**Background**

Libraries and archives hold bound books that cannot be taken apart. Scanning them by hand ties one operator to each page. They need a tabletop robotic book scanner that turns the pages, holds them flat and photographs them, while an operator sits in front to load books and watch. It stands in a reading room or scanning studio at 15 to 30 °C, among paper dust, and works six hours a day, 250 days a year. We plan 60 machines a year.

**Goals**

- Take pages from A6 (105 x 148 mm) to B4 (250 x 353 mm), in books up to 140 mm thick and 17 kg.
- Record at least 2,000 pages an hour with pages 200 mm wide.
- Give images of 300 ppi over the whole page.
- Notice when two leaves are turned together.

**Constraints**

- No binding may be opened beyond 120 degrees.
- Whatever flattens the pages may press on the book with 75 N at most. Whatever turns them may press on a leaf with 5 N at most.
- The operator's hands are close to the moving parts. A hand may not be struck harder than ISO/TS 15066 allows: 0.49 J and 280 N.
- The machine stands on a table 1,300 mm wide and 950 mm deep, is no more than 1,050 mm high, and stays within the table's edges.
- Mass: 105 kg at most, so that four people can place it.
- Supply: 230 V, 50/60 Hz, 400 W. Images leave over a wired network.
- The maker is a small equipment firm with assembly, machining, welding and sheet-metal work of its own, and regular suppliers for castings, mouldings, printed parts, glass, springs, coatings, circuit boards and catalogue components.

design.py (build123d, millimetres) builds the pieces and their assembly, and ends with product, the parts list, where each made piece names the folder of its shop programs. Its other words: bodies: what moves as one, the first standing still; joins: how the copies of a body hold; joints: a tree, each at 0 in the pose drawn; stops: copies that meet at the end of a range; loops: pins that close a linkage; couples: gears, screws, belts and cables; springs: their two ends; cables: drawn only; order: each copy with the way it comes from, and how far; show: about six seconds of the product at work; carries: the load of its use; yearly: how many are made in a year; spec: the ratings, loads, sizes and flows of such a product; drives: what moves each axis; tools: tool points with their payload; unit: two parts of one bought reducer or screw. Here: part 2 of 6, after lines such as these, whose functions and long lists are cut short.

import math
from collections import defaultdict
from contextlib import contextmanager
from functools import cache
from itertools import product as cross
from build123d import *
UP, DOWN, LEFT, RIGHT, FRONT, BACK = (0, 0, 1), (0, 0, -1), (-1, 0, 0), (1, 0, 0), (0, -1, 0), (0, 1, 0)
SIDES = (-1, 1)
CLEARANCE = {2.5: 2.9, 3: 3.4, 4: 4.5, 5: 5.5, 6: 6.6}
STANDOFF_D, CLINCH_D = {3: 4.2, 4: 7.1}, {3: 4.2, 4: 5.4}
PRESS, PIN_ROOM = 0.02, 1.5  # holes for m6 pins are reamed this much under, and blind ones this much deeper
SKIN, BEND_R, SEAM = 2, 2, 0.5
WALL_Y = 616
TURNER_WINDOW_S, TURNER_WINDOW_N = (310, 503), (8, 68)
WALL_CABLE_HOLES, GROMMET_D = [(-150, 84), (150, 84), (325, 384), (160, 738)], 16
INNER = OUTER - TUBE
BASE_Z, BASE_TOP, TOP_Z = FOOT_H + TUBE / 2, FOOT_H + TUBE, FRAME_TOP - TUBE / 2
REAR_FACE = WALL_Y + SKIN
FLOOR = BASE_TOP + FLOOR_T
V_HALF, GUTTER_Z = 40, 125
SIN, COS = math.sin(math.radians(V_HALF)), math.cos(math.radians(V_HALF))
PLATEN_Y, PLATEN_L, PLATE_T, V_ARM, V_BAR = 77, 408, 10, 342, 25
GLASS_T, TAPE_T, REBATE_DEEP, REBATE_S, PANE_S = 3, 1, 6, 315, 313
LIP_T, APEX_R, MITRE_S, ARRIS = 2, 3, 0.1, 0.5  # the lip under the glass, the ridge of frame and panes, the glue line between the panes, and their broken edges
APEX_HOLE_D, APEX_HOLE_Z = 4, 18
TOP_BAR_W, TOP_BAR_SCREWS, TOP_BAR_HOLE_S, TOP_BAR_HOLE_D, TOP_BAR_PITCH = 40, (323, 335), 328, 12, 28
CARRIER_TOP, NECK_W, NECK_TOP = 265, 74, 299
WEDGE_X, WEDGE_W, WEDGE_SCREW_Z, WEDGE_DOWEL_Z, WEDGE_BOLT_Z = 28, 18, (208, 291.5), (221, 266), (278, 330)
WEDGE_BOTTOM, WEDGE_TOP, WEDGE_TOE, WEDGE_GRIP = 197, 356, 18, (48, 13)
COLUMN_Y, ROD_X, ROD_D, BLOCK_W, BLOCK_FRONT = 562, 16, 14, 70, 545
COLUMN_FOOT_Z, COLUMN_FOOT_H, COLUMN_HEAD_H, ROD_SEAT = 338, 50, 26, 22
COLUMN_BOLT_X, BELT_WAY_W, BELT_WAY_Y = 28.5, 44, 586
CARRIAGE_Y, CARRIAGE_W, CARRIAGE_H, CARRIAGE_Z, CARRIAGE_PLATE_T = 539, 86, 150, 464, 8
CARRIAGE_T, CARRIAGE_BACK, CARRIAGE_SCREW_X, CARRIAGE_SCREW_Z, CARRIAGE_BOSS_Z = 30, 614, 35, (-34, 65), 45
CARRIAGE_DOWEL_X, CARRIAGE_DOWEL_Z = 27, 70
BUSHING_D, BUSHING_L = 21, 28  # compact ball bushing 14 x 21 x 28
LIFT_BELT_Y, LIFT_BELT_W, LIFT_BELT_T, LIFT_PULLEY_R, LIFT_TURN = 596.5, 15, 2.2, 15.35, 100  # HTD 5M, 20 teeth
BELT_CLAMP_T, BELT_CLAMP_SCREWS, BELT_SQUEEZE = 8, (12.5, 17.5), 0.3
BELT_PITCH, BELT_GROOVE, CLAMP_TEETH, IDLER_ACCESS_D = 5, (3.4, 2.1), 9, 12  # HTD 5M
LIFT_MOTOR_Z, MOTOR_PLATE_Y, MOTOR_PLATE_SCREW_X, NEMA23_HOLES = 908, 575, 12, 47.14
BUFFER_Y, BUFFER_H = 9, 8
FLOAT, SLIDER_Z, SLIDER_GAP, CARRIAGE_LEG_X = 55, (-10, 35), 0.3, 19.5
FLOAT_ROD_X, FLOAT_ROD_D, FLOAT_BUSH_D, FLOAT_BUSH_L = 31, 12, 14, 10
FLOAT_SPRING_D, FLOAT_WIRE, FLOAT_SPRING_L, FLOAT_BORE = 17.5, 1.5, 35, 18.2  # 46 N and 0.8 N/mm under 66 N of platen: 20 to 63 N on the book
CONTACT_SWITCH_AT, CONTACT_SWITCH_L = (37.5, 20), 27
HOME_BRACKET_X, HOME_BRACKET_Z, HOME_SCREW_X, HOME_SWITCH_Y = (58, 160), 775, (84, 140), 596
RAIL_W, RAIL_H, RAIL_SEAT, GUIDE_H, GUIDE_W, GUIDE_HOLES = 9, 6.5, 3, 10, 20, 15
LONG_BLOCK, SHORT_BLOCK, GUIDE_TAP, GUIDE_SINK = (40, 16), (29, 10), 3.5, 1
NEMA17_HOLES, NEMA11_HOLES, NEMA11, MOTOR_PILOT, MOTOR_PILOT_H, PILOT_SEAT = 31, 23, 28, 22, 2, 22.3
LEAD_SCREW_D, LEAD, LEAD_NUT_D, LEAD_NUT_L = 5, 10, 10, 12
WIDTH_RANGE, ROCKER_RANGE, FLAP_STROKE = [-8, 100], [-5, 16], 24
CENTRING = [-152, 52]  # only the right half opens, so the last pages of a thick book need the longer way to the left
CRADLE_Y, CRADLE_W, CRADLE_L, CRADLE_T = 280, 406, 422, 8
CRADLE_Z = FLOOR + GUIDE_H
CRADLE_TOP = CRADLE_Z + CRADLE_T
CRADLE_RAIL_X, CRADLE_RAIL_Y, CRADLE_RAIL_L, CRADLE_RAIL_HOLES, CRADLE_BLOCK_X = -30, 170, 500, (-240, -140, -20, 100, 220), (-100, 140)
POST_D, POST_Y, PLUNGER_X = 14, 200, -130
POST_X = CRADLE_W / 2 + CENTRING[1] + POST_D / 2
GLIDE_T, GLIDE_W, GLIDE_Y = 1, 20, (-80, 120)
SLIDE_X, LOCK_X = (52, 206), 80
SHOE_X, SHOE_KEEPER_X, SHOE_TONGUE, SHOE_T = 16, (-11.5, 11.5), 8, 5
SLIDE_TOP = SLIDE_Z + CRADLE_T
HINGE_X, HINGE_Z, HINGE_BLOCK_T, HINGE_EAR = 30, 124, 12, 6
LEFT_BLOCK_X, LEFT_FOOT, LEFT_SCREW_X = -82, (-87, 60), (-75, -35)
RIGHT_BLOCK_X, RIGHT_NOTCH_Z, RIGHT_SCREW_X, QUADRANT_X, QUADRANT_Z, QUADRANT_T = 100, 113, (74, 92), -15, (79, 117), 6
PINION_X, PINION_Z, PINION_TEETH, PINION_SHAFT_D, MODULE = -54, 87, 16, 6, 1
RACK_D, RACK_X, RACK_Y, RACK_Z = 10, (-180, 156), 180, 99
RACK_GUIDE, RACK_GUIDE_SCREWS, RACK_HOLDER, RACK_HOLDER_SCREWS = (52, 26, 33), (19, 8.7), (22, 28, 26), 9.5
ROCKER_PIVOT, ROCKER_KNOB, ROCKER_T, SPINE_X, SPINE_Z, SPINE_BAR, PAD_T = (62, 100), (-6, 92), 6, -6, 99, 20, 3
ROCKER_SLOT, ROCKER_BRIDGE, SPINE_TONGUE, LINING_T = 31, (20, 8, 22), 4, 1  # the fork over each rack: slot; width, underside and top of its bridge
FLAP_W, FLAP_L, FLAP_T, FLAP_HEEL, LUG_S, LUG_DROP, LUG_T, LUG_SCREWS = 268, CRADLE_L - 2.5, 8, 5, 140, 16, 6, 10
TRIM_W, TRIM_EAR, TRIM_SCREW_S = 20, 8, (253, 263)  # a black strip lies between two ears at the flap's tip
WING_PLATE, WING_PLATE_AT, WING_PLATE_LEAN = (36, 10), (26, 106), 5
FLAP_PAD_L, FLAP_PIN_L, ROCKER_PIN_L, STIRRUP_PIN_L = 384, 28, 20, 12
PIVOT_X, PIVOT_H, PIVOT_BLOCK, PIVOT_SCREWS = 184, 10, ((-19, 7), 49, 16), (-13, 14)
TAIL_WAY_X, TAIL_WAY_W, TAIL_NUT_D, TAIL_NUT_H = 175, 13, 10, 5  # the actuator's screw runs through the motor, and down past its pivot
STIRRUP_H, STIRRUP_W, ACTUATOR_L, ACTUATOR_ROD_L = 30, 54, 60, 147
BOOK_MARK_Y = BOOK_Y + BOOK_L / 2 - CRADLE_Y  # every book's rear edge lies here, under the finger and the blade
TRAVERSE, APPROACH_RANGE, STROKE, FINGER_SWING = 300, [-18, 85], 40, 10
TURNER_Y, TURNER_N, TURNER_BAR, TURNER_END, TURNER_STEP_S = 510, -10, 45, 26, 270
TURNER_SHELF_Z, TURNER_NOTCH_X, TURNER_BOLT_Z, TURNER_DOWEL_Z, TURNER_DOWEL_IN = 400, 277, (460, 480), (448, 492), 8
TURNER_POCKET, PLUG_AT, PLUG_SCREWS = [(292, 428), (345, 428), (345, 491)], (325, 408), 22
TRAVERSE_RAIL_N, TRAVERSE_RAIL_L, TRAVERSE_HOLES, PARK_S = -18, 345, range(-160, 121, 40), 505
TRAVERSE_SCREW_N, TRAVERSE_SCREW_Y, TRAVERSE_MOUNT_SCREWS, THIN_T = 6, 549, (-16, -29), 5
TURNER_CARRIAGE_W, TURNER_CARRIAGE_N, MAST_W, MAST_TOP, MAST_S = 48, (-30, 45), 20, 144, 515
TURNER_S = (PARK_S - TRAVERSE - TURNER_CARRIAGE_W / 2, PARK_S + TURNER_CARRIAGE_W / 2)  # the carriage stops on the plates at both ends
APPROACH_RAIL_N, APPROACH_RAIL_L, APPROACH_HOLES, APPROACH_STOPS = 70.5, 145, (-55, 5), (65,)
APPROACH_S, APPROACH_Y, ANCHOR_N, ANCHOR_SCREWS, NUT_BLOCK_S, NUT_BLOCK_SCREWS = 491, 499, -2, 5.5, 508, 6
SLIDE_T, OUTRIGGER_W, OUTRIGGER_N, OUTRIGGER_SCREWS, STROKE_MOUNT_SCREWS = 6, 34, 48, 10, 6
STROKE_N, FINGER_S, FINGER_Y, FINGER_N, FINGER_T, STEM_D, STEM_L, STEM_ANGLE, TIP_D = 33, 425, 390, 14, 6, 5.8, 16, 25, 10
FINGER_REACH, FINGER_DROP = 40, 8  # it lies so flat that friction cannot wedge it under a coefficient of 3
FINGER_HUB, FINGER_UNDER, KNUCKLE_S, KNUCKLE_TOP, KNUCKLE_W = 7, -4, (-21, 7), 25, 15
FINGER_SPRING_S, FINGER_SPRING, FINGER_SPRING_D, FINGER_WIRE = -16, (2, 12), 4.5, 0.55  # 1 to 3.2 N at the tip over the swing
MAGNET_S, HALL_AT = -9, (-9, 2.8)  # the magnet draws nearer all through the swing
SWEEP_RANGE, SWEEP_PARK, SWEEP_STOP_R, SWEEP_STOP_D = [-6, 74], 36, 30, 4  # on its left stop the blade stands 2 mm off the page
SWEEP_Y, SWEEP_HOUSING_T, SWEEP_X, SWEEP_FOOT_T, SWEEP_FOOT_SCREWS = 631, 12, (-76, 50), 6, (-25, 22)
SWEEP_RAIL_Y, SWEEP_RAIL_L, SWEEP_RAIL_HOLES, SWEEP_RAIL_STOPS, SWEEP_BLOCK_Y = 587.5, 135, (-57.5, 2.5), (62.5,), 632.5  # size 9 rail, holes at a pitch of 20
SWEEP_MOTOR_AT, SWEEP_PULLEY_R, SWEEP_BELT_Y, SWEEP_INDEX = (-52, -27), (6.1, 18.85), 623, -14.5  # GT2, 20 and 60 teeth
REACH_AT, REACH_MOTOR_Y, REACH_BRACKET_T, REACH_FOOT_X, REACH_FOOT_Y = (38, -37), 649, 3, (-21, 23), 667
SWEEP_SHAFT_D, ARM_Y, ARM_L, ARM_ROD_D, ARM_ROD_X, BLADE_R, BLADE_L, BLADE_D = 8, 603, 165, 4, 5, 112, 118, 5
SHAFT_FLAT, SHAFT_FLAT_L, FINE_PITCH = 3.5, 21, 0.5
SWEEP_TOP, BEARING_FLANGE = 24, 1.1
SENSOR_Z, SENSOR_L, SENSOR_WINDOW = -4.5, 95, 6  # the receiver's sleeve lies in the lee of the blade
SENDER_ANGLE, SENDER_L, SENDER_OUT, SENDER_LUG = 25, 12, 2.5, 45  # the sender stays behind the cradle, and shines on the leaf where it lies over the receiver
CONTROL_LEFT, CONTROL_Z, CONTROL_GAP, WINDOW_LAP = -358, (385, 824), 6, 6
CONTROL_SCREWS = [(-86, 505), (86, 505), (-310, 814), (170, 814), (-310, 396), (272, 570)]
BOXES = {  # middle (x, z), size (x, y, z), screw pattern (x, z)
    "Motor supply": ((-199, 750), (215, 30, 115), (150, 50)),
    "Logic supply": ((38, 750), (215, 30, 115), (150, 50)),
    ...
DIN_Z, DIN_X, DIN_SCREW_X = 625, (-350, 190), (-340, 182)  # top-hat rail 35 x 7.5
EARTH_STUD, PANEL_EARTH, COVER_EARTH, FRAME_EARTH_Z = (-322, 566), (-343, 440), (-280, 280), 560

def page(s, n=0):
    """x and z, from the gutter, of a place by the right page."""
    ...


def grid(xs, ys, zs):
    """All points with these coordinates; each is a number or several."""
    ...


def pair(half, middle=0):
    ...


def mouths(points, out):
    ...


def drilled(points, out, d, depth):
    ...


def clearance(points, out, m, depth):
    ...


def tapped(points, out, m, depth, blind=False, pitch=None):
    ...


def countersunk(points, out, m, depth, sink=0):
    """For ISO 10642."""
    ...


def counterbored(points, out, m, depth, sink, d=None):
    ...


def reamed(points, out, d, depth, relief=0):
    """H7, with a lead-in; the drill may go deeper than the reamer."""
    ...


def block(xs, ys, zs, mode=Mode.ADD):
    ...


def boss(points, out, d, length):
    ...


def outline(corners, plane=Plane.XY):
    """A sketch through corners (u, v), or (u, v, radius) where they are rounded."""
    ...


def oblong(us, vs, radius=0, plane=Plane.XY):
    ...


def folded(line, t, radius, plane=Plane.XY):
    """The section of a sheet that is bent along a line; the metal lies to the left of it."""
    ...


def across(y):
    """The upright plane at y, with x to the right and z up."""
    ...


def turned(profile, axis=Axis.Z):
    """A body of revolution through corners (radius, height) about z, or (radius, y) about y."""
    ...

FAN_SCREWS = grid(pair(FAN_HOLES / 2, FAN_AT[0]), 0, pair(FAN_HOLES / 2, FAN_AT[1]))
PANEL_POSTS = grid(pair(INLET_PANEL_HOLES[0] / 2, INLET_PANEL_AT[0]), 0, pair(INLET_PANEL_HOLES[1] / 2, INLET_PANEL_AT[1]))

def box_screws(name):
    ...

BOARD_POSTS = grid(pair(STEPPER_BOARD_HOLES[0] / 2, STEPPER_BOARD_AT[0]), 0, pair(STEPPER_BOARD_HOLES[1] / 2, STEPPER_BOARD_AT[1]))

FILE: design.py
@cache
def make_control_plate():
    """Its slanted corner shuts the turner's window from behind."""
    bottom, top = CONTROL_Z
    low, high, under = TURNER_WINDOW_S[0] - WINDOW_LAP, TURNER_WINDOW_S[1] + 4 * WINDOW_LAP, TURNER_WINDOW_N[0] - WINDOW_LAP
    toe, tip = [(x, GUTTER_Z + z, 6) for x, z in (page(low, under), page(high, under))]
    heel = (toe[0] - (bottom - toe[1]) * COS / SIN, bottom, 6)
    with BuildPart() as plate:
        extrude(outline([(CONTROL_LEFT, bottom, 4), heel, toe, tip, (tip[0], top, 4), (CONTROL_LEFT, top, 4)], across(0)), SKIN, dir=BACK)
        clearance([(x, 0, z) for x, z in CONTROL_SCREWS] + [point for name in BOXES for point in box_screws(name)] + PANEL_POSTS, FRONT, 4, SKIN)
        drilled(FAN_SCREWS, FRONT, STANDOFF_D[4], SKIN)
        drilled(grid(DIN_SCREW_X, 0, DIN_Z), FRONT, CLINCH_D[4], SKIN)
        drilled(BOARD_POSTS, FRONT, STANDOFF_D[3], SKIN)
        drilled([(EARTH_STUD[0], 0, EARTH_STUD[1])], FRONT, 5, SKIN)
        drilled([(WALL_CABLE_HOLES[-1][0], 0, WALL_CABLE_HOLES[-1][1])], FRONT, GROMMET_D + 8, SKIN)
    return plate.part


# ---------------------------------------------------------------- Lift: the origin of each block lies between the rods
ROD_BOTTOM = COLUMN_FOOT_Z + COLUMN_FOOT_H / 2 - ROD_SEAT
HEAD_TOP = TOP_Z + COLUMN_HEAD_H / 2
BODY_FRONT = CARRIAGE_Y + CARRIAGE_PLATE_T - COLUMN_Y
CARRIAGE_SCREWS = grid(pair(CARRIAGE_SCREW_X), 0, CARRIAGE_SCREW_Z)
BELT_BACK = LIFT_PULLEY_R + LIFT_BELT_T
SLIDER_H, SLIDER_MIDDLE, FLOAT_ROD_Y = SLIDER_Z[1] - SLIDER_Z[0], sum(SLIDER_Z) / 2, LIFT_BELT_Y - COLUMN_Y
FLOAT_ROD_Z = (SLIDER_Z[0] - FLOAT, SLIDER_Z[1] + FLOAT_SPRING_L)
CLAMP_SCREWS = grid(CARRIAGE_W / 2, pair(BELT_CLAMP_SCREWS[0], FLOAT_ROD_Y), pair(BELT_CLAMP_SCREWS[1], SLIDER_MIDDLE))
CLAMP_SINK = 7.5
MOTOR_PLATE_SCREWS = grid(pair(MOTOR_PLATE_SCREW_X), MOTOR_PLATE_Y + PLATE_T / 2 - COLUMN_Y, -COLUMN_HEAD_H / 2)
ROD_SCREW_Z = (COLUMN_FOOT_H - ROD_SEAT) / 2


def column_block(back, height, screw_z):
    block(pair(BLOCK_W / 2), (BLOCK_FRONT - COLUMN_Y, back - COLUMN_Y), pair(height / 2))
    block(pair(BELT_WAY_W / 2), (BELT_WAY_Y - COLUMN_Y, back - COLUMN_Y), pair(height / 2), Mode.SUBTRACT)
    tapped(grid(pair(COLUMN_BOLT_X), back - COLUMN_Y, 0), BACK, 6, 18, blind=True)
    for side in SIDES:
        tapped([(side * BLOCK_W / 2, 0, screw_z)], (side, 0, 0), 5, BLOCK_W / 2 - ROD_X)


@cache
def make_column_foot():
    with BuildPart() as foot:
        column_block(WALL_Y, COLUMN_FOOT_H, ROD_SCREW_Z)
        reamed(grid(pair(ROD_X), 0, COLUMN_FOOT_H / 2), UP, ROD_D + 0.02, ROD_SEAT, relief=1)
        tapped([(0, BELT_WAY_Y - COLUMN_Y, 0)], BACK, 6, 12, blind=True)  # idler
        tapped(grid(pair(COLUMN_BOLT_X), BUFFER_Y, COLUMN_FOOT_H / 2), UP, 4, 7, blind=True)
    return foot.part


@cache
def make_column_head():
    with BuildPart() as head:
        column_block(REAR_FACE, COLUMN_HEAD_H, 0)
        reamed(grid(pair(ROD_X), 0, -COLUMN_HEAD_H / 2), DOWN, ROD_D + 0.02, COLUMN_HEAD_H)
        countersunk(MOTOR_PLATE_SCREWS, DOWN, 4, COLUMN_HEAD_H)
    return head.part


@cache
def make_lift_motor_plate():  # slots tension the belt
    with BuildPart() as plate:
        with BuildSketch(across(0)):
            add(outline([(-BLOCK_W / 2, HEAD_TOP - LIFT_MOTOR_Z), (BLOCK_W / 2, HEAD_TOP - LIFT_MOTOR_Z), (BLOCK_W / 2, 33, 4), (-BLOCK_W / 2, 33, 4)]))
            SlotCenterToCenter(3, 38.5, rotation=90, mode=Mode.SUBTRACT)  # NEMA 23 pilot
            with GridLocations(NEMA23_HOLES, NEMA23_HOLES, 2, 2):
                SlotCenterToCenter(3, CLEARANCE[5], rotation=90, mode=Mode.SUBTRACT)
        extrude(amount=PLATE_T, dir=BACK)
        tapped(grid(pair(MOTOR_PLATE_SCREW_X), PLATE_T / 2, HEAD_TOP - LIFT_MOTOR_Z), DOWN, 4, 12, blind=True)
    return plate.part


@cache
def make_carriage():
    """Two ears on its back hold the rod on which the belt's slider runs."""
    behind = (BODY_FRONT + CARRIAGE_T, CARRIAGE_BACK - COLUMN_Y)
    with BuildPart() as carriage:
        block(pair(CARRIAGE_W / 2), (BODY_FRONT, CARRIAGE_BACK - COLUMN_Y), pair(CARRIAGE_H / 2))
        block((-CARRIAGE_W / 2, CARRIAGE_LEG_X), behind, pair(CARRIAGE_H / 2), Mode.SUBTRACT)
        block(pair(CARRIAGE_W / 2), behind, (FLOAT_ROD_Z[0], SLIDER_Z[1]), Mode.SUBTRACT)
        reamed(grid(pair(ROD_X), 0, CARRIAGE_H / 2), UP, BUSHING_D, CARRIAGE_H)
        tapped([(x, BODY_FRONT, z) for x, _, z in [*CARRIAGE_SCREWS, (0, 0, CARRIAGE_BOSS_Z)]], FRONT, 5, 12, blind=True)
        reamed(grid(pair(CARRIAGE_DOWEL_X), BODY_FRONT, CARRIAGE_DOWEL_Z), FRONT, 3 - PRESS, 6 + PIN_ROOM)
        drilled([(FLOAT_ROD_X, FLOAT_ROD_Y, CARRIAGE_H / 2)], UP, FLOAT_BORE, CARRIAGE_H / 2 - SLIDER_Z[1])
        drilled([(*CONTACT_SWITCH_AT, CARRIAGE_H / 2)], UP, 4.1, CARRIAGE_H / 2 - SLIDER_Z[1])
        countersunk([(FLOAT_ROD_X, FLOAT_ROD_Y, -CARRIAGE_H / 2)], DOWN, 6, CARRIAGE_H / 2 + FLOAT_ROD_Z[0])
    return carriage.part


@cache
def make_belt_slider():
    """In the carriage's coordinates; the belt's back lies on its flank."""
    with BuildPart() as slider:
        block((BELT_BACK, CARRIAGE_W / 2), (BODY_FRONT + CARRIAGE_T + SLIDER_GAP, CARRIAGE_BACK - COLUMN_Y), SLIDER_Z)
        reamed([(FLOAT_ROD_X, FLOAT_ROD_Y, SLIDER_Z[1])], UP, FLOAT_BUSH_D, SLIDER_H)
        counterbored(CLAMP_SCREWS, RIGHT, 4, CARRIAGE_W / 2 - BELT_BACK, CLAMP_SINK, 7.5)
    return slider.part


@cache
def make_float_rod():
    length = FLOAT_ROD_Z[1] - FLOAT_ROD_Z[0]
    with BuildPart() as rod:
        boss([(0, 0, 0)], UP, FLOAT_ROD_D, length)
        chamfer(rod.edges().filter_by(GeomType.CIRCLE), 0.5)
        tapped([(0, 0, 0)], DOWN, 6, 16, blind=True)
        tapped([(0, 0, length)], UP, 6, 16, blind=True)
    return rod.part


@cache
def make_float_spring():
    with BuildPart() as spring:
        boss([(0, 0, 0)], UP, FLOAT_SPRING_D, FLOAT_SPRING_L)
        drilled([(0, 0, 0)], DOWN, FLOAT_SPRING_D - 2 * FLOAT_WIRE, FLOAT_SPRING_L)
    return spring.part


@cache
def make_belt_clamp():
    """The belt's teeth lie in its grooves; its back is squeezed when the shoulders seat."""
    floor, half = BELT_SQUEEZE - LIFT_BELT_T, CLAMP_TEETH * BELT_PITCH / 2
    with BuildPart() as clamp:
        extrude(oblong(pair(BELT_CLAMP_SCREWS[0] + 5), pair(half), 0, Plane.YZ), -BELT_CLAMP_T)
        block((floor, 0), pair(LIFT_BELT_W / 2 + 2), pair(half), Mode.SUBTRACT)
        with BuildSketch(Plane.YZ.offset(floor)):
            with GridLocations(0, BELT_PITCH, 1, CLAMP_TEETH):
                SlotCenterToCenter(LIFT_BELT_W, BELT_GROOVE[0])
        extrude(amount=-BELT_GROOVE[1], mode=Mode.SUBTRACT)
        tapped(grid(0, pair(BELT_CLAMP_SCREWS[0]), pair(BELT_CLAMP_SCREWS[1])), RIGHT, 4, BELT_CLAMP_T)
    return clamp.part


@cache
def make_carriage_plate():
    with BuildPart() as plate:
        extrude(oblong(pair(CARRIAGE_W / 2), pair(CARRIAGE_H / 2), 1, across(0)), CARRIAGE_PLATE_T, dir=BACK)
        countersunk(CARRIAGE_SCREWS, FRONT, 5, CARRIAGE_PLATE_T)
        reamed(grid(pair(CARRIAGE_DOWEL_X), 0, CARRIAGE_DOWEL_Z), FRONT, 3.05, CARRIAGE_PLATE_T)
        counterbored([(0, 0, CARRIAGE_BOSS_Z)], FRONT, 5, CARRIAGE_PLATE_T, 3, 18)
        tapped(grid(pair(WEDGE_X), 0, [GUTTER_Z + z - CARRIAGE_Z for z in WEDGE_BOLT_Z]), FRONT, 5, CARRIAGE_PLATE_T)
    return plate.part


@cache
def make_home_bracket():
    length = HOME_BRACKET_X[1] - HOME_BRACKET_X[0]
    with BuildPart() as bracket:
        extrude(folded([(length, 0), (0, 0), (0, HOME_SWITCH_Y - WALL_Y - 11)], SKIN, BEND_R), 20, both=True)
        clearance(grid([x - HOME_BRACKET_X[0] for x in HOME_SCREW_X], 0, 0), BACK, 4, SKIN)
        drilled([(0, HOME_SWITCH_Y - WALL_Y, 0)], LEFT, 8.5, SKIN)
    return bracket.part


# ---------------------------------------------------------------- Platen: the origin is the apex of the V
WEDGE_L = CARRIAGE_Y - PLATEN_Y - PLATEN_L
TOP_BAR_L = PLATEN_L - 2 * PLATE_T
PANE_L = TOP_BAR_L + 2 * REBATE_DEEP - 2
REBATE_N = GLASS_T + TAPE_T
APEX = (0, -LIP_T / SIN, APEX_R)


def mirrored(half):
    """A whole outline from the corners of its right half."""
    return half + [(-c[0], *c[1:]) for c in half[::-1] if abs(c[0]) > 1e-6]


def bar_screws(y):
    return [(side * page(s, PLATE_T / 2)[0], y, page(s, PLATE_T / 2)[1]) for side in SIDES for s in TOP_BAR_SCREWS]


def glass_groove(y, way):
    """It takes the end of each pane, on a lip; at the apex it runs out, so that the cutter leaves no corner."""
    half = [(2.5, -10), page(2.5 / SIN), (*page(REBATE_S), 1.6), (*page(REBATE_S, REBATE_N), 1.6), (0, REBATE_N / SIN)]
    extrude(outline(mirrored(half), across(y)), REBATE_DEEP, dir=way, mode=Mode.SUBTRACT)


@cache
def make_v_frame():
    with BuildPart() as frame:
        extrude(outline(mirrored([APEX, (*page(V_ARM, -LIP_T), 2), (*page(V_ARM, V_BAR - LIP_T), 6), (0, (V_BAR - LIP_T) / SIN, 6)]), across(0)), PLATE_T, dir=BACK)
        glass_groove(PLATE_T, FRONT)
        drilled([(0, 0, APEX_HOLE_Z)], FRONT, APEX_HOLE_D, PLATE_T)
        countersunk(bar_screws(0), FRONT, 3, PLATE_T)
    return frame.part


@cache
def make_platen_carrier():
    with BuildPart() as carrier:
        tip = (CARRIER_TOP - APEX[1]) * SIN / COS
        extrude(outline(mirrored([APEX, (tip, CARRIER_TOP, 1), (NECK_W / 2, CARRIER_TOP, 4), (NECK_W / 2, NECK_TOP, 1)]), across(0)), PLATE_T, dir=BACK)
        glass_groove(0, BACK)
        countersunk(bar_screws(PLATE_T), BACK, 3, PLATE_T)
        countersunk(grid(pair(WEDGE_X), 0, WEDGE_SCREW_Z), FRONT, 4, PLATE_T)
        drilled(grid(pair(WEDGE_X), 0, WEDGE_BOLT_Z[0]), FRONT, 9.5, PLATE_T)  # the key reaches the lower bolts here
        reamed(grid(pair(WEDGE_X), PLATE_T, WEDGE_DOWEL_Z), BACK, 4.05, PLATE_T)
    return carrier.part


@cache
def make_top_bar():
    """x runs up the page, from the upper end of the V's arm."""
    with BuildPart() as bar:
        block((-TOP_BAR_W, 0), pair(TOP_BAR_L / 2), (0, PLATE_T))
        block((-TOP_BAR_W, REBATE_S - V_ARM), pair(TOP_BAR_L / 2), (0, REBATE_N), Mode.SUBTRACT)
        drilled(grid(TOP_BAR_HOLE_S - V_ARM, [k * TOP_BAR_PITCH for k in range(-6, 7)], 0), DOWN, TOP_BAR_HOLE_D, PLATE_T)
        for side in SIDES:
            tapped(grid([s - V_ARM for s in TOP_BAR_SCREWS], side * TOP_BAR_L / 2, PLATE_T / 2), (0, side, 0), 3, 11, blind=True)
    return bar.part


@cache
def make_pane_tape():  # glazing foam between the glass and the metal over it
    with BuildPart() as tape:
        extrude(oblong((8, PANE_S - 1), pair(PANE_L / 2)), TAPE_T)
        extrude(oblong((0, V_ARM - TOP_BAR_W), pair(TOP_BAR_L / 2), 1), TAPE_T, mode=Mode.SUBTRACT)
    return tape.part


@cache
def make_wedge():
    heel = CARRIAGE_Z - CARRIAGE_H / 2 - GUTTER_Z
    with BuildPart() as wedge:
        extrude(outline([(0, WEDGE_BOTTOM), (WEDGE_TOE, WEDGE_BOTTOM), (WEDGE_L, heel), (WEDGE_L, WEDGE_TOP - 1), (WEDGE_L - 1, WEDGE_TOP - 1), (0, NECK_TOP)], Plane.YZ), WEDGE_W / 2, both=True)
        for z, grip in zip(WEDGE_BOLT_Z, WEDGE_GRIP):
            counterbored([(0, 0, z)], FRONT, 5, WEDGE_L, WEDGE_L - grip)
        tapped(grid(0, 0, WEDGE_SCREW_Z), FRONT, 4, 11, blind=True)
        reamed(grid(0, 0, WEDGE_DOWEL_Z), FRONT, 4 - PRESS, 10, relief=1)
    return wedge.part


# ---------------------------------------------------------------- Cradle: x from the gutter, y from its middle
LOCK_Y = GLIDE_Y[0]
BLOCK_Y = (CRADLE_L + HINGE_BLOCK_T) / 2
SLIDE_L = CRADLE_L + 2 * HINGE_BLOCK_T
CRADLE_BLOCK_SCREWS = grid([x for middle in CRADLE_BLOCK_X for x in pair(LONG_BLOCK[1] / 2, middle)], [y for side in SIDES for y in pair(GUIDE_HOLES / 2, side * CRADLE_RAIL_Y)], CRADLE_T)
RACK_HOLDER_X = RACK_X[1] - RACK_HOLDER[0] / 2
RIGHT_BLOCK_SCREWS = grid(RIGHT_SCREW_X, pair(BLOCK_Y), 0)
HOLDER_SCREWS = grid(RACK_HOLDER_X, [y for side in SIDES for y in pair(RACK_HOLDER_SCREWS, side * RACK_Y)], 0)
ROCKER_W = ROCKER_SLOT + 2 * ROCKER_T
ROCKER_Y = (CRADLE_L - ROCKER_W) / 2 - LINING_T
SPINE_L, SPINE_TOP = 2 * ROCKER_Y - ROCKER_SLOT, SPINE_Z + SPINE_TONGUE
ROCKER_ARM = Vector(ROCKER_KNOB) - Vector(ROCKER_PIVOT)
SPINE_SCREWS, SPINE_STUD_L = pair(6.5), QUADRANT_T + LINING_T + ROCKER_T + 2
SPINE_SCREW_Y = pair((SPINE_L - ROCKER_T) / 2)
BLOCK_TOP = HINGE_Z + HINGE_EAR
TRIM_L, FLAP_PAD_W = FLAP_L - 2 * TRIM_EAR - 0.2, FLAP_W - TRIM_W - 1


def tail_way(side):
    extrude(oblong((side * TAIL_WAY_X, side * CRADLE_W), pair(TAIL_WAY_W / 2), 3), CRADLE_T, mode=Mode.SUBTRACT)


@cache
def make_cradle_base():
    with BuildPart() as base:
        extrude(oblong(pair(CRADLE_W / 2), pair(CRADLE_L / 2), 2), CRADLE_T)
        extrude(oblong([LOCK_X + x + travel for x, travel in zip(pair(SHOE_X), WIDTH_RANGE)], pair(SHOE_TONGUE / 2 + 0.2, LOCK_Y), 3.1), CRADLE_T, mode=Mode.SUBTRACT)
        extrude(oblong((-CRADLE_W, POST_D / 2 - POST_X - CENTRING[0]), pair(POST_D / 2 + 3, POST_Y - CRADLE_Y), 3), CRADLE_T, mode=Mode.SUBTRACT)  # way for the left post
        for side in SIDES:
            tail_way(side)
        countersunk(CRADLE_BLOCK_SCREWS, UP, 3, CRADLE_T, GUIDE_SINK)
        tapped(grid(pair(RACK_GUIDE_SCREWS[0], PINION_X), [y for side in SIDES for y in pair(RACK_GUIDE_SCREWS[1], side * RACK_Y)], CRADLE_T), UP, 3, CRADLE_T)
        tapped(grid(-PIVOT_X - PIVOT_SCREWS[0], pair(PIVOT_SCREWS[1]), CRADLE_T), UP, 4, CRADLE_T)
        tapped([(PLUNGER_X, 0, CRADLE_T)], UP, 8, CRADLE_T)
        for side in SIDES:
            tapped(grid(LEFT_SCREW_X, side * CRADLE_L / 2, CRADLE_T / 2), (0, side, 0), 4, 10, blind=True)
    return base.part


@cache
def make_width_slide():
    with BuildPart() as slide:
        extrude(oblong(SLIDE_X, pair(SLIDE_L / 2), 1), CRADLE_T)
        tail_way(1)
        countersunk(RIGHT_BLOCK_SCREWS + HOLDER_SCREWS, DOWN, 4, CRADLE_T)
        clearance([(LOCK_X, LOCK_Y, CRADLE_T)], UP, 6, CRADLE_T)
        countersunk(grid([LOCK_X + x for x in SHOE_KEEPER_X], LOCK_Y, CRADLE_T), UP, 4, CRADLE_T)
        tapped(grid(PIVOT_X + PIVOT_SCREWS[0], pair(PIVOT_SCREWS[1]), CRADLE_T), UP, 4, CRADLE_T)
    return slide.part


@cache
def make_glide_strip():
    with BuildPart() as strip:
        extrude(oblong((SLIDE_X[0] + 1, CRADLE_W / 2 - 3), pair(GLIDE_W / 2), 2), GLIDE_T)
        drilled(grid([LOCK_X + x for x in (0, *SHOE_KEEPER_X)], 0, GLIDE_T), UP, 7, GLIDE_T)
    return strip.part


@cache
def make_clamp_shoe():
    """The lever draws it up against the cradle's base; its tongue runs in the slot, whose ends stop the slide."""
    with BuildPart() as shoe:
        extrude(oblong(pair(SHOE_X + 2), pair(9), 2), -SHOE_T)
        extrude(oblong(pair(SHOE_X), pair(SHOE_TONGUE / 2), 3.2), 3)
        tapped([(0, 0, 3)], UP, 6, SHOE_T + 3)
        tapped(grid(SHOE_KEEPER_X, 0, 3), UP, 4, SHOE_T + 3)
    return shoe.part


@cache
def make_left_hinge_block():
    edge = HINGE_EAR - HINGE_X
    with BuildPart() as hinge:
        corners = [(*LEFT_FOOT, 1), (edge, LEFT_FOOT[1], 1), (edge, BLOCK_TOP, 2), (LEFT_BLOCK_X, BLOCK_TOP, 1), (LEFT_BLOCK_X, CRADLE_TOP + 5, 8), (LEFT_FOOT[0], CRADLE_TOP, 2)]
        extrude(outline(corners, across(0)), HINGE_BLOCK_T / 2, both=True)
        reamed([(-HINGE_X, -HINGE_BLOCK_T / 2, HINGE_Z)], FRONT, 7, HINGE_BLOCK_T)
        reamed([(PINION_X, -HINGE_BLOCK_T / 2, PINION_Z)], FRONT, 8, HINGE_BLOCK_T)
        clearance(grid(LEFT_SCREW_X, -HINGE_BLOCK_T / 2, CRADLE_Z + CRADLE_T / 2), FRONT, 4, HINGE_BLOCK_T)
    return hinge.part

def right_block_holes():
    reamed([(HINGE_X, -HINGE_BLOCK_T / 2, HINGE_Z)], FRONT, 7, HINGE_BLOCK_T)
    reamed([(ROCKER_PIVOT[0], -HINGE_BLOCK_T / 2, ROCKER_PIVOT[1])], FRONT, 5 - PRESS, HINGE_BLOCK_T)
    tapped(grid(RIGHT_SCREW_X, 0, SLIDE_TOP), DOWN, 4, 13, blind=True)


RIGHT_BLOCK_TOP = [(RIGHT_BLOCK_X, SLIDE_TOP, 1), (RIGHT_BLOCK_X, BLOCK_TOP, 1), (HINGE_X - HINGE_EAR, BLOCK_TOP, 2)]


@cache
def make_right_front_block():
    """Its thin wing has the curved slot in which the spine rocker is clamped."""
    with BuildPart() as hinge:
        low, high = QUADRANT_Z
        wing = [(HINGE_X - HINGE_EAR, RIGHT_NOTCH_Z - 1, 4), (0, high, 10), (QUADRANT_X, high, 4), (QUADRANT_X, low, 4), (0, low, 10), (HINGE_X, SLIDE_TOP, 10)]
        extrude(outline(RIGHT_BLOCK_TOP + wing, across(0)), HINGE_BLOCK_T / 2, both=True)
        extrude(oblong((QUADRANT_X - 20, SLIDE_X[0]), (SLIDE_TOP - 20, RIGHT_NOTCH_Z + 4.5), 4.5, across(-HINGE_BLOCK_T / 2)), HINGE_BLOCK_T - QUADRANT_T, dir=BACK, mode=Mode.SUBTRACT)
        with BuildSketch(across(0)):
            with BuildLine(mode=Mode.PRIVATE) as path:
                CenterArc(ROCKER_PIVOT, ROCKER_ARM.length, math.degrees(math.atan2(ROCKER_ARM.Y, ROCKER_ARM.X)) - ROCKER_RANGE[1], ROCKER_RANGE[1] - ROCKER_RANGE[0])
            SlotArc(path.edge(), 6.3)
        extrude(amount=HINGE_BLOCK_T, both=True, mode=Mode.SUBTRACT)
        right_block_holes()
        tapped([(WING_PLATE_AT[0], HINGE_BLOCK_T / 2 - QUADRANT_T, WING_PLATE_AT[1])], FRONT, 3, QUADRANT_T)
    return hinge.part


@cache
def make_wing_plate():
    """The small plate beside the spine knob; the origin is its screw."""
    with BuildPart() as plate:
        extrude(oblong(pair(WING_PLATE[0] / 2), pair(WING_PLATE[1] / 2), 1), SKIN)
        clearance([(0, 0, SKIN)], UP, 3, SKIN)
    return plate.part


@cache
def make_right_rear_block():
    with BuildPart() as hinge:
        notch = [(HINGE_X - HINGE_EAR, RIGHT_NOTCH_Z + 4.5, 1), (SLIDE_X[0], RIGHT_NOTCH_Z + 4.5, 4.5), (SLIDE_X[0], SLIDE_TOP, 1)]
        extrude(outline(RIGHT_BLOCK_TOP + notch, across(0)), HINGE_BLOCK_T / 2, both=True)
        right_block_holes()
    return hinge.part


@cache
def make_rack_guide():
    """A bridge over the pinion, with the rack's bore through both piers."""
    length, width, height = RACK_GUIDE
    with BuildPart() as guide:
        tunnel = [(11, 0), (11, 26, 4.5), (-11, 26, 4.5), (-11, 0)]
        extrude(outline([(-length / 2, 0), (-length / 2, height, 2), (length / 2, height, 2), (length / 2, 0), *tunnel], across(0)), width / 2, both=True)
        reamed([(length / 2, 0, RACK_Z - CRADLE_TOP)], RIGHT, RACK_D + 0.1, length)
        clearance(grid(pair(RACK_GUIDE_SCREWS[0]), pair(RACK_GUIDE_SCREWS[1]), height), UP, 3, height)
    return guide.part


@cache
def make_rack_holder():
    length, width, height = RACK_HOLDER
    with BuildPart() as holder:
        extrude(outline([(-width / 2, 0), (width / 2, 0), (width / 2, height, 4), (-width / 2, height, 4)], Plane.YZ), length / 2, both=True)
        reamed([(length / 2, 0, RACK_Z - SLIDE_TOP)], RIGHT, RACK_D + 0.02, length)
        tapped([(0, 0, height)], UP, 4, SLIDE_TOP + height - RACK_Z)
        tapped(grid(0, pair(RACK_HOLDER_SCREWS), 0), DOWN, 4, 13, blind=True)
    return holder.part


PINION_SHAFT_L = SLIDE_L + 14


@cache
def make_pinion_shaft():
    with BuildPart() as shaft:
        boss([(0, 0, 0)], UP, PINION_SHAFT_D, PINION_SHAFT_L)
        chamfer(shaft.edges().filter_by(GeomType.CIRCLE), 0.5)
    return shaft.part


@cache
def make_spine_rocker():
    """A fork over the rack: the outer cheek turns on the pin, the inner one carries the bar. The origin is its pivot."""
    left, seat, bottom = SPINE_X - SPINE_BAR / 2 - ROCKER_PIVOT[0], SPINE_Z - ROCKER_PIVOT[1], ROCKER_ARM.Y - 7
    half, under, top = ROCKER_BRIDGE[0] / 2, *ROCKER_BRIDGE[1:]
    corners = [(left, bottom, 4), (ROCKER_ARM.X + 12, bottom, 10), (half, -8, 5), (half, top, 3), (-half, top, 3), (-half, 3, 5.5), (left + SPINE_BAR + 4, seat), (left, seat)]
    with BuildPart() as rocker:
        extrude(outline(corners, across(0)), ROCKER_W / 2, both=True)
        block((left, half), pair(ROCKER_SLOT / 2), (bottom, under), Mode.SUBTRACT)
        reamed([(0, -ROCKER_W / 2, 0)], FRONT, 5.05, ROCKER_T)
        reamed([(0, ROCKER_W / 2, 0)], BACK, 5.05, ROCKER_T)
        tapped([(ROCKER_ARM.X, -ROCKER_W / 2, ROCKER_ARM.Y)], FRONT, 6, ROCKER_T)
        tapped(grid([SPINE_X + x - ROCKER_PIVOT[0] for x in SPINE_SCREWS], pair((ROCKER_W - ROCKER_T) / 2), seat), UP, 3, 7, blind=True)
    return rocker.part


@cache
def make_spine_bar():
    """Square, so that it takes the rear rocker's load to the clamp without twisting; its tongues lie on the rockers."""
    with BuildPart() as bar:
        block(pair(SPINE_BAR / 2), pair(SPINE_L / 2), (SPINE_TONGUE - SPINE_BAR, SPINE_TONGUE))
        for end in SIDES:
            block(pair(SPINE_BAR / 2), (end * (SPINE_L / 2 - ROCKER_T - 0.2), end * SPINE_L / 2), (SPINE_TONGUE - SPINE_BAR, 0), Mode.SUBTRACT)
        clearance(grid(SPINE_SCREWS, SPINE_SCREW_Y, SPINE_TONGUE), UP, 3, SPINE_TONGUE)
    return bar.part


@cache
def make_spine_pad():
    with BuildPart() as pad:
        extrude(oblong(pair(SPINE_BAR / 2), pair(SPINE_L / 2 - ROCKER_T - 1), 2), PAD_T)
    return pad.part


@cache
def make_flap():
    """The origin lies on its hinge; x runs up the flap."""
    with BuildPart() as flap:
        extrude(oblong((-FLAP_HEEL, FLAP_W), pair(FLAP_L / 2), 1), FLAP_T / 2, both=True)
        extrude(oblong((FLAP_W - TRIM_W - SEAM, FLAP_W + TRIM_W), pair(FLAP_L / 2 - TRIM_EAR), SEAM), FLAP_T / 2, both=True, mode=Mode.SUBTRACT)
        countersunk(grid(pair(LUG_SCREWS, LUG_S), 0, FLAP_T / 2), UP, 3, FLAP_T)
        for side in SIDES:
            countersunk(grid(TRIM_SCREW_S, side * FLAP_L / 2, 0), (0, side, 0), 3, TRIM_EAR)
            reamed([(0, side * FLAP_L / 2, 0)], (0, side, 0), 5 - PRESS, FLAP_PIN_L - (SLIDE_L - FLAP_L) / 2 + PIN_ROOM)
    return flap.part


@cache
def make_flap_trim():
    """In the flap's coordinates."""
    with BuildPart() as trim:
        block((FLAP_W - TRIM_W, FLAP_W), pair(TRIM_L / 2), pair(FLAP_T / 2))
        for side in SIDES:
            tapped(grid(TRIM_SCREW_S, side * TRIM_L / 2, 0), (0, side, 0), 3, 10, blind=True)
    return trim.part


@cache
def make_flap_pad():
    """It lies between the lips of the platen. A row of slits at each end, so that it serves both flaps, marks the book's place."""
    with BuildPart() as pad:
        with BuildSketch():
            add(oblong((0, FLAP_PAD_W), pair(FLAP_PAD_L / 2), 2))
            with Locations((FLAP_PAD_W / 2, 0)), GridLocations(30, 2 * BOOK_MARK_Y, 8, 2):
                SlotOverall(20, 3, mode=Mode.SUBTRACT)
        extrude(amount=PAD_T)
    return pad.part


@cache
def make_flap_lug():
    """The origin is its pin."""
    top, half = LUG_DROP - FLAP_T / 2, LUG_SCREWS + 4
    with BuildPart() as lug:
        extrude(outline(mirrored([(0, -8.5, 4.5), (half, 0, 3), (half, top)]), across(0)), LUG_T / 2, both=True)
        reamed([(0, -LUG_T / 2, 0)], FRONT, 4 - PRESS, LUG_T)
        tapped(grid(pair(LUG_SCREWS), 0, top), UP, 3, 9, blind=True)
    return lug.part


@cache
def make_pivot_block():
    """Open to the outside, where the tail of the actuator's screw passes; the origin lies under the pivot."""
    xs, length, height = PIVOT_BLOCK
    with BuildPart() as pivot:
        extrude(oblong(xs, pair(length / 2), 1), height)
        extrude(oblong((TAIL_WAY_X - PIVOT_X, xs[1] + TAIL_WAY_W), pair(TAIL_WAY_W / 2), 4.5), height, mode=Mode.SUBTRACT)
        counterbored(grid(PIVOT_SCREWS[0], pair(PIVOT_SCREWS[1]), height), UP, 4, height, 4)
        for side in SIDES:
            reamed([(0, side * length / 2, PIVOT_H)], (0, side, 0), 5 - PRESS, STIRRUP_PIN_L - (STIRRUP_W - length) / 2 - 1 + PIN_ROOM)
    return pivot.part


@cache
def make_stirrup():
    """The origin is its pivot; the actuator stands on top."""
    half, shoulder = STIRRUP_W / 2, STIRRUP_H - 10
    with BuildPart() as stirrup:
        extrude(folded([(half, -20), (half, STIRRUP_H), (-half, STIRRUP_H), (-half, -20)], SKIN, BEND_R, Plane.YZ), 21, both=True)
        extrude(outline(mirrored([(0, -13, 7), (21, shoulder, 4), (21, STIRRUP_H + 1)]), across(0)), half + 1, both=True, mode=Mode.INTERSECT)
        drilled([(0, 0, STIRRUP_H)], UP, PILOT_SEAT, SKIN)
        clearance(grid(pair(NEMA17_HOLES / 2), pair(NEMA17_HOLES / 2), STIRRUP_H), UP, 3, SKIN)  # NEMA 17
        reamed([(0, half, 0)], BACK, 5.1, STIRRUP_W)
    return stirrup.part


# ---------------------------------------------------------------- Page turner: x runs up the page and z stands off it
TURNER_BACK = TURNER_Y + PLATE_T
TURNER_CARRIAGE_Y = TURNER_BACK + GUIDE_H
TRAVERSE_RAIL_S = sum(TURNER_S) / 2
TRAVERSE_BLOCK_SCREWS = grid(pair(LONG_BLOCK[1] / 2), THIN_T, pair(GUIDE_HOLES / 2, TRAVERSE_RAIL_N))
ANCHOR_BOLTS = grid(pair(ANCHOR_SCREWS, APPROACH_S - PARK_S), THIN_T, ANCHOR_N)
NUT_BLOCK_BOLTS = grid(NUT_BLOCK_S - PARK_S, 0, pair(NUT_BLOCK_SCREWS, TRAVERSE_SCREW_N))
NUT_BLOCK_L = TRAVERSE_SCREW_Y - TURNER_CARRIAGE_Y - THIN_T
SLIDE_Y = TURNER_BACK - SLIDE_T
STROKE_MOTOR_S = APPROACH_S - OUTRIGGER_W / 2
NEMA11_FACE = grid(pair(NEMA11_HOLES / 2), pair(NEMA11_HOLES / 2), 0)
FINGER_TIP, STEM_WAY = Vector(-FINGER_REACH, 0, -FINGER_DROP), Vector(LEFT).rotate(Axis.Y, -STEM_ANGLE)
ROD_END = (KNUCKLE_S[1], 0, STROKE_N - FINGER_N)


def off_page(x, z):
    """s and n of a place in the cabinet."""
    return x * SIN + (z - GUTTER_Z) * COS, (z - GUTTER_Z) * SIN - x * COS


def on_turner_plate(x, y, z):
    s, n = off_page(x, z)
    return s, y, n


@cache
def make_turner_plate():
    """Its edges are milled: the ends seat the traverse's motor and bearing, and the upright one lies on the frame."""
    (low, high), under, heel = TURNER_S, TURNER_N - TURNER_BAR, TURNER_N - TURNER_END
    corners = [(low, TURNER_N, 1), (low, heel, 1), (TURNER_STEP_S, heel, 4.5), (TURNER_STEP_S, under, 1), ((TURNER_NOTCH_X + under * COS) / SIN, under, 3), (*off_page(TURNER_NOTCH_X, TURNER_SHELF_Z), 6),
               (*off_page(INNER, TURNER_SHELF_Z), 1), ((INNER + heel * COS) / SIN, heel, 6), (high, heel, 1), (high, TURNER_N, 1)]
    with BuildPart() as plate:
        extrude(outline(corners, across(0)), PLATE_T, dir=BACK)
        extrude(outline([(*off_page(*corner), 4.5) for corner in TURNER_POCKET], across(0)), 3, dir=BACK, mode=Mode.SUBTRACT)
        tapped(grid([TRAVERSE_RAIL_S + s for s in TRAVERSE_HOLES], 0, TRAVERSE_RAIL_N), FRONT, 3, PLATE_T)
        tapped([on_turner_plate(x, 0, PLUG_AT[1]) for x in pair(PLUG_SCREWS, PLUG_AT[0])], FRONT, 3, PLATE_T)
        for s, out in zip(TURNER_S, (LEFT, RIGHT)):
            tapped(grid(s, PLATE_T / 2, TRAVERSE_MOUNT_SCREWS), out, 3, 8, blind=True)
        tapped([on_turner_plate(INNER, PLATE_T / 2, z) for z in TURNER_BOLT_Z], (SIN, 0, -COS), 5, 12, blind=True)
        reamed([on_turner_plate(INNER, PLATE_T / 2, z) for z in TURNER_DOWEL_Z], (SIN, 0, -COS), 4 - PRESS, TURNER_DOWEL_IN + PIN_ROOM)
    return plate.part


def nema11_seat(plane, thickness):
    """NEMA 11 face: M2.5 on a 23 square."""
    drilled([tuple(plane.origin)], tuple(plane.z_dir), PILOT_SEAT, thickness)
    clearance([tuple(plane.from_local_coords(point)) for point in NEMA11_FACE], tuple(plane.z_dir), 2.5, thickness)


@cache
def make_traverse_mount():
    """The origin is the motor's axis."""
    near, low = TURNER_Y - TRAVERSE_SCREW_Y, TURNER_N - TURNER_END - TRAVERSE_SCREW_N
    with BuildPart() as mount:
        extrude(outline([(near, low, 2), (near + 16, low, 4), (16, -16, 3), (16, 16, 2), (-16, 16, 3), (near, -14, 3)], Plane.YZ), THIN_T)
        nema11_seat(Plane.YZ.offset(THIN_T), THIN_T)
        clearance(grid(THIN_T, near + PLATE_T / 2, [n - TRAVERSE_SCREW_N for n in TRAVERSE_MOUNT_SCREWS]), RIGHT, 3, THIN_T)
    return mount.part


@cache
def make_traverse_end():
    """It bears the end of the screw, and stops the carriage; the origin is the screw's axis."""
    near, neck = TURNER_Y - TRAVERSE_SCREW_Y, TURNER_CARRIAGE_Y + SEAM - TRAVERSE_SCREW_Y
    top = TURNER_N - TRAVERSE_SCREW_N
    with BuildPart() as end:
        extrude(outline([(near, top - TURNER_END, 2), (neck, top - TURNER_END, 4), (8, -8, 4), (8, 8, 4), (neck, 8, 4), (neck, top, 3), (near, top, 2)], Plane.YZ), -THIN_T)
        reamed([(0, 0, 0)], RIGHT, 7, THIN_T)
        clearance(grid(0, near + PLATE_T / 2, [n - TRAVERSE_SCREW_N for n in TRAVERSE_MOUNT_SCREWS]), RIGHT, 3, THIN_T)
    return end.part


@cache
def make_turner_carriage():
    half, (low, high), (left, right) = TURNER_CARRIAGE_W / 2, TURNER_CARRIAGE_N, pair(MAST_W / 2, MAST_S - PARK_S)
    with BuildPart() as carriage:
        extrude(outline([(-half, low, 2), (half, low, 2), (half, high, 2), (right, high + 6, 4), (right, MAST_TOP, 3), (left, MAST_TOP, 3), (left, high, 4), (-half, high, 2)], across(0)), THIN_T, dir=BACK)
        clearance(TRAVERSE_BLOCK_SCREWS + ANCHOR_BOLTS, BACK, 3, THIN_T)
        countersunk(NUT_BLOCK_BOLTS, FRONT, 3, THIN_T)
        tapped(grid(MAST_S - PARK_S, 0, [APPROACH_RAIL_N + n for n in APPROACH_HOLES + APPROACH_STOPS]), FRONT, 3, THIN_T)
    return carriage.part


@cache
def make_nut_block():
    """The origin is the lead nut's axis."""
    with BuildPart() as holder:
        extrude(outline([(-NUT_BLOCK_L, -10), (10, -10, 4), (10, 10, 4), (-NUT_BLOCK_L, 10)], Plane.YZ), LEAD_NUT_L / 2, both=True)
        reamed([(LEAD_NUT_L / 2, 0, 0)], RIGHT, LEAD_NUT_D + 0.02, LEAD_NUT_L)
        tapped([(0, 10, 0)], BACK, 3, 10)
        tapped(grid(0, -NUT_BLOCK_L, pair(NUT_BLOCK_SCREWS)), FRONT, 3, 6, blind=True)
    return holder.part


@cache
def make_screw_anchor():
    """The origin is the axis of the approach screw, which stands in it."""
    back = TURNER_CARRIAGE_Y - APPROACH_Y
    with BuildPart() as anchor:
        extrude(outline([(-10, back), (-10, 12, 3), (-6, -7, 2), (6, -7, 2), (10, 12, 3), (10, back)]), 5, both=True)
        reamed([(0, 0, 5)], UP, LEAD_SCREW_D + 0.02, 10)
        tapped([(0, -7, 0)], FRONT, 3, 7)
        tapped(grid(pair(ANCHOR_SCREWS), back, 0), BACK, 3, 8, blind=True)
    return anchor.part


@cache
def make_approach_slide():
    """The origin is the middle of its guide block."""
    top, screws = OUTRIGGER_N - STROKE_N, pair(OUTRIGGER_SCREWS, APPROACH_S - MAST_S)
    with BuildPart() as slide:
        extrude(oblong((STROKE_MOTOR_S - MAST_S, 12), (-12, top), 1, across(0)), SLIDE_T, dir=BACK)
        counterbored(grid(pair(GUIDE_HOLES / 2), 0, pair(SHORT_BLOCK[1] / 2)), FRONT, 3, SLIDE_T, SLIDE_T / 2)
        tapped(grid(screws, SLIDE_T / 2, top), UP, 3, 8, blind=True)
    return slide.part


@cache
def make_outrigger():
    """The origin is the approach motor's axis."""
    with BuildPart() as arm:
        extrude(oblong(pair(OUTRIGGER_W / 2), (FINGER_Y - APPROACH_Y - OUTRIGGER_W / 2, TURNER_BACK + 2 - APPROACH_Y), 1), SLIDE_T)
        nema11_seat(Plane.XY.offset(SLIDE_T), SLIDE_T)
        clearance(grid(pair(OUTRIGGER_SCREWS), SLIDE_Y + SLIDE_T / 2 - APPROACH_Y, SLIDE_T), UP, 3, SLIDE_T)
        tapped(grid(-OUTRIGGER_W / 2, pair(STROKE_MOUNT_SCREWS, FINGER_Y - APPROACH_Y), SLIDE_T / 2), LEFT, 3, 8, blind=True)
    return arm.part


@cache
def make_stroke_mount():
    """The origin is the stroke actuator's axis."""
    screw_n = OUTRIGGER_N + SLIDE_T / 2 - STROKE_N
    with BuildPart() as mount:
        extrude(oblong(pair(OUTRIGGER_W / 2), (-15, screw_n + 5), 2, Plane.YZ), -THIN_T)
        nema11_seat(Plane.YZ, THIN_T)
        clearance(grid(0, pair(STROKE_MOUNT_SCREWS), screw_n), RIGHT, 3, THIN_T)
    return mount.part


@cache
def make_knuckle():
    """A fork that hangs under the stroke rod; the floor of its slot stops the finger both ways."""
    front, back = KNUCKLE_S
    with BuildPart() as knuckle:
        extrude(outline([(front + 8, FINGER_UNDER, 4), (back, FINGER_UNDER, 3), (back, KNUCKLE_TOP, 1), (front, KNUCKLE_TOP, 2), (front, FINGER_UNDER + 8, 4)], across(0)), KNUCKLE_W / 2, both=True)
        block(KNUCKLE_S, pair(FINGER_T / 2 + 0.3), (FINGER_UNDER, FINGER_HUB), Mode.SUBTRACT)
        tapped([(FINGER_SPRING_S, 0, KNUCKLE_TOP)], UP, 6, KNUCKLE_TOP - FINGER_HUB)
        drilled([(HALL_AT[0], KNUCKLE_W / 2, HALL_AT[1])], BACK, 4.1, KNUCKLE_W / 2 - FINGER_T / 2)
        reamed([(0, -KNUCKLE_W / 2, 0)], FRONT, 3 - PRESS, KNUCKLE_W)
        tapped([ROD_END], RIGHT, 4, 9, blind=True)
    return knuckle.part


@cache
def make_finger():
    """Its back has two flats, one for each end of its swing; the spring stands on a peg ahead of them."""
    lean, seat, step = math.radians(FINGER_SWING), FINGER_SPRING[0], FINGER_SPRING_S + 5
    root, slant = FINGER_TIP - STEM_WAY * STEM_L, math.tan(math.radians(STEM_ANGLE))
    back = [(FINGER_HUB - 1, FINGER_HUB, 1), (-FINGER_HUB * math.tan(lean / 2), FINGER_HUB, FINGER_HUB), (step, (FINGER_HUB + step * math.sin(lean)) / math.cos(lean), 1), (step - 1.5, seat)]
    nose = [(root.X - (z - root.Z) * slant, z) for z in (seat, FINGER_UNDER)]
    with BuildPart() as finger:
        extrude(outline([*back, *nose, (FINGER_HUB - 1, FINGER_UNDER, 4)], across(0)), FINGER_T / 2, both=True)
        boss([tuple(root)], tuple(STEM_WAY), STEM_D, STEM_L - 1)
        with Locations(*mouths([tuple(FINGER_TIP - STEM_WAY * 9)], tuple(STEM_WAY))):
            Cone(STEM_D / 2 + 0.4, STEM_D / 2 - 0.1, 3)  # barb for the tip
        boss([(FINGER_SPRING_S, 0, seat)], UP, 3, 2)
        drilled([(MAGNET_S, FINGER_T / 2, 0)], BACK, 3.1, 2)
        drilled([(0, -FINGER_T / 2, 0)], FRONT, 3.25, FINGER_T)
    return finger.part


@cache
def make_finger_tip():
    """The origin is the middle of its round end."""
    with BuildPart() as tip:
        turned([(0, -TIP_D / 2), (TIP_D / 2, -TIP_D / 2, TIP_D / 2 - 0.5), (TIP_D / 2, 14, 0.5), (STEM_D / 2 - 0.2, 14), (STEM_D / 2 - 0.2, 1), (0, 1)])
    return tip.part


@cache
def make_finger_spring():
    with BuildPart() as spring:
        boss([(0, 0, 0)], UP, FINGER_SPRING_D, FINGER_SPRING[1] - FINGER_SPRING[0])
        drilled([(0, 0, 0)], DOWN, FINGER_SPRING_D - 2 * FINGER_WIRE, FINGER_SPRING[1] - FINGER_SPRING[0])
    return spring.part


# ---------------------------------------------------------------- Leaf sweep: the origin lies on its axis, in the gutter
SWEEP_BASE = FLOOR + GUIDE_H + SWEEP_FOOT_T - GUTTER_Z
SWEEP_MOTOR_SCREWS = grid(pair(NEMA17_HOLES / 2, SWEEP_MOTOR_AT[0]), 0, pair(NEMA17_HOLES / 2, SWEEP_MOTOR_AT[1]))
HUB_W, HUB_T, HUB_Z, HUB_SEAT, HEAD_T = 18, 12, (-9, 20), 12, 12
SWEEP_STOPS = [tuple(Vector(side * (ARM_ROD_X + (ARM_ROD_D + SWEEP_STOP_D) / 2), 0, SWEEP_STOP_R).rotate(Axis.Y, SWEEP_PARK - end)) for side, end in zip(SIDES, SWEEP_RANGE[::-1])]
ARM_ROD_L = ARM_L - HUB_Z[1] + HUB_SEAT
FLAT_WAY = Vector(LEFT).rotate(Axis.Y, SWEEP_PARK)
PULLEY_SCREW = Vector(0, -8.5, 0)
SENDER_WAY = Vector(FRONT).rotate(Axis.Z, SENDER_ANGLE)
SENDER_NOSE = Vector((HEAD_T + SENSOR_WINDOW - SENSOR_L) * math.tan(math.radians(SENDER_ANGLE)), -HEAD_T / 2, SENSOR_Z) + SENDER_WAY * SENDER_OUT


@cache
def make_sweep_foot():
    with BuildPart() as foot:
        extrude(oblong((SWEEP_X[0] + 16, SWEEP_X[1]), (-11, SWEEP_Y + SWEEP_HOUSING_T - SWEEP_BLOCK_Y + 1), 2), SWEEP_FOOT_T)
        countersunk(grid(pair(GUIDE_HOLES / 2), pair(SHORT_BLOCK[1] / 2), SWEEP_FOOT_T), UP, 3, SWEEP_FOOT_T, GUIDE_SINK)
        countersunk(grid(SWEEP_FOOT_SCREWS, SWEEP_Y + SWEEP_HOUSING_T / 2 - SWEEP_BLOCK_Y, 0), DOWN, 4, SWEEP_FOOT_T)
    return foot.part


@cache
def make_sweep_housing():
    left, right = SWEEP_X
    with BuildPart() as housing:
        extrude(outline([(left, SWEEP_BASE, 1), (right, SWEEP_BASE, 1), (right, -25, 4), (32, SWEEP_TOP, 5), (-34, SWEEP_TOP, 5), (-40, -4, 6), (left, -4, 3)], across(0)), SWEEP_HOUSING_T, dir=BACK)
        reamed([(0, 0, 0)], FRONT, 15.99, SWEEP_HOUSING_T)  # two F688 bearings, pressed in
        drilled([(SWEEP_MOTOR_AT[0], 0, SWEEP_MOTOR_AT[1])], FRONT, PILOT_SEAT, SWEEP_HOUSING_T)  # NEMA 17
        clearance(SWEEP_MOTOR_SCREWS, FRONT, 3, SWEEP_HOUSING_T)
        reamed([(REACH_AT[0], SWEEP_HOUSING_T, REACH_AT[1])], BACK, LEAD_NUT_D + 0.02, SWEEP_HOUSING_T)
        tapped([(right, SWEEP_HOUSING_T / 2, REACH_AT[1])], RIGHT, 3, right - REACH_AT[0])
        reamed(SWEEP_STOPS, FRONT, SWEEP_STOP_D - PRESS, SWEEP_HOUSING_T)  # the arm rests on these pins when the power is off
        tapped([(0, 0, SWEEP_INDEX)], FRONT, 5, SWEEP_HOUSING_T, pitch=FINE_PITCH)  # M5 x 0.5, for the home switch
        tapped(grid(SWEEP_FOOT_SCREWS, SWEEP_HOUSING_T / 2, SWEEP_BASE), DOWN, 4, 11, blind=True)
    return housing.part


SWEEP_SHAFT_L = SWEEP_Y + SWEEP_HOUSING_T + BEARING_FLANGE - ARM_Y + HUB_T / 2


@cache
def make_sweep_shaft():
    r = SWEEP_SHAFT_D / 2
    with BuildPart() as shaft:
        turned([(0, -3), (5.25, -3), (5.25, 0), (r, 0), (r, SWEEP_SHAFT_L - 0.3), (r - 0.3, SWEEP_SHAFT_L), (0, SWEEP_SHAFT_L)])
        block((SHAFT_FLAT, r), pair(r), (SWEEP_SHAFT_L - SHAFT_FLAT_L, SWEEP_SHAFT_L), Mode.SUBTRACT)  # for the set screws of pulley and hub
    return shaft.part


@cache
def make_arm_hub():
    with BuildPart() as hub:
        extrude(outline(mirrored([(HUB_W / 2, HUB_Z[0], 8), (HUB_W / 2, HUB_Z[1], 1)]), across(0)), HUB_T / 2, both=True)
        reamed([(0, -HUB_T / 2, 0)], FRONT, SWEEP_SHAFT_D + 0.02, HUB_T)
        tapped([(-HUB_W / 2, 0, 0)], LEFT, 4, HUB_W / 2)
        reamed(grid(pair(ARM_ROD_X), 0, HUB_Z[1]), UP, ARM_ROD_D + 0.05, HUB_SEAT)
    return hub.part


@cache
def make_arm_rod():
    with BuildPart() as rod:
        boss([(0, 0, 0)], UP, ARM_ROD_D, ARM_ROD_L)
        chamfer(rod.edges().filter_by(GeomType.CIRCLE), 0.4)
    return rod.part
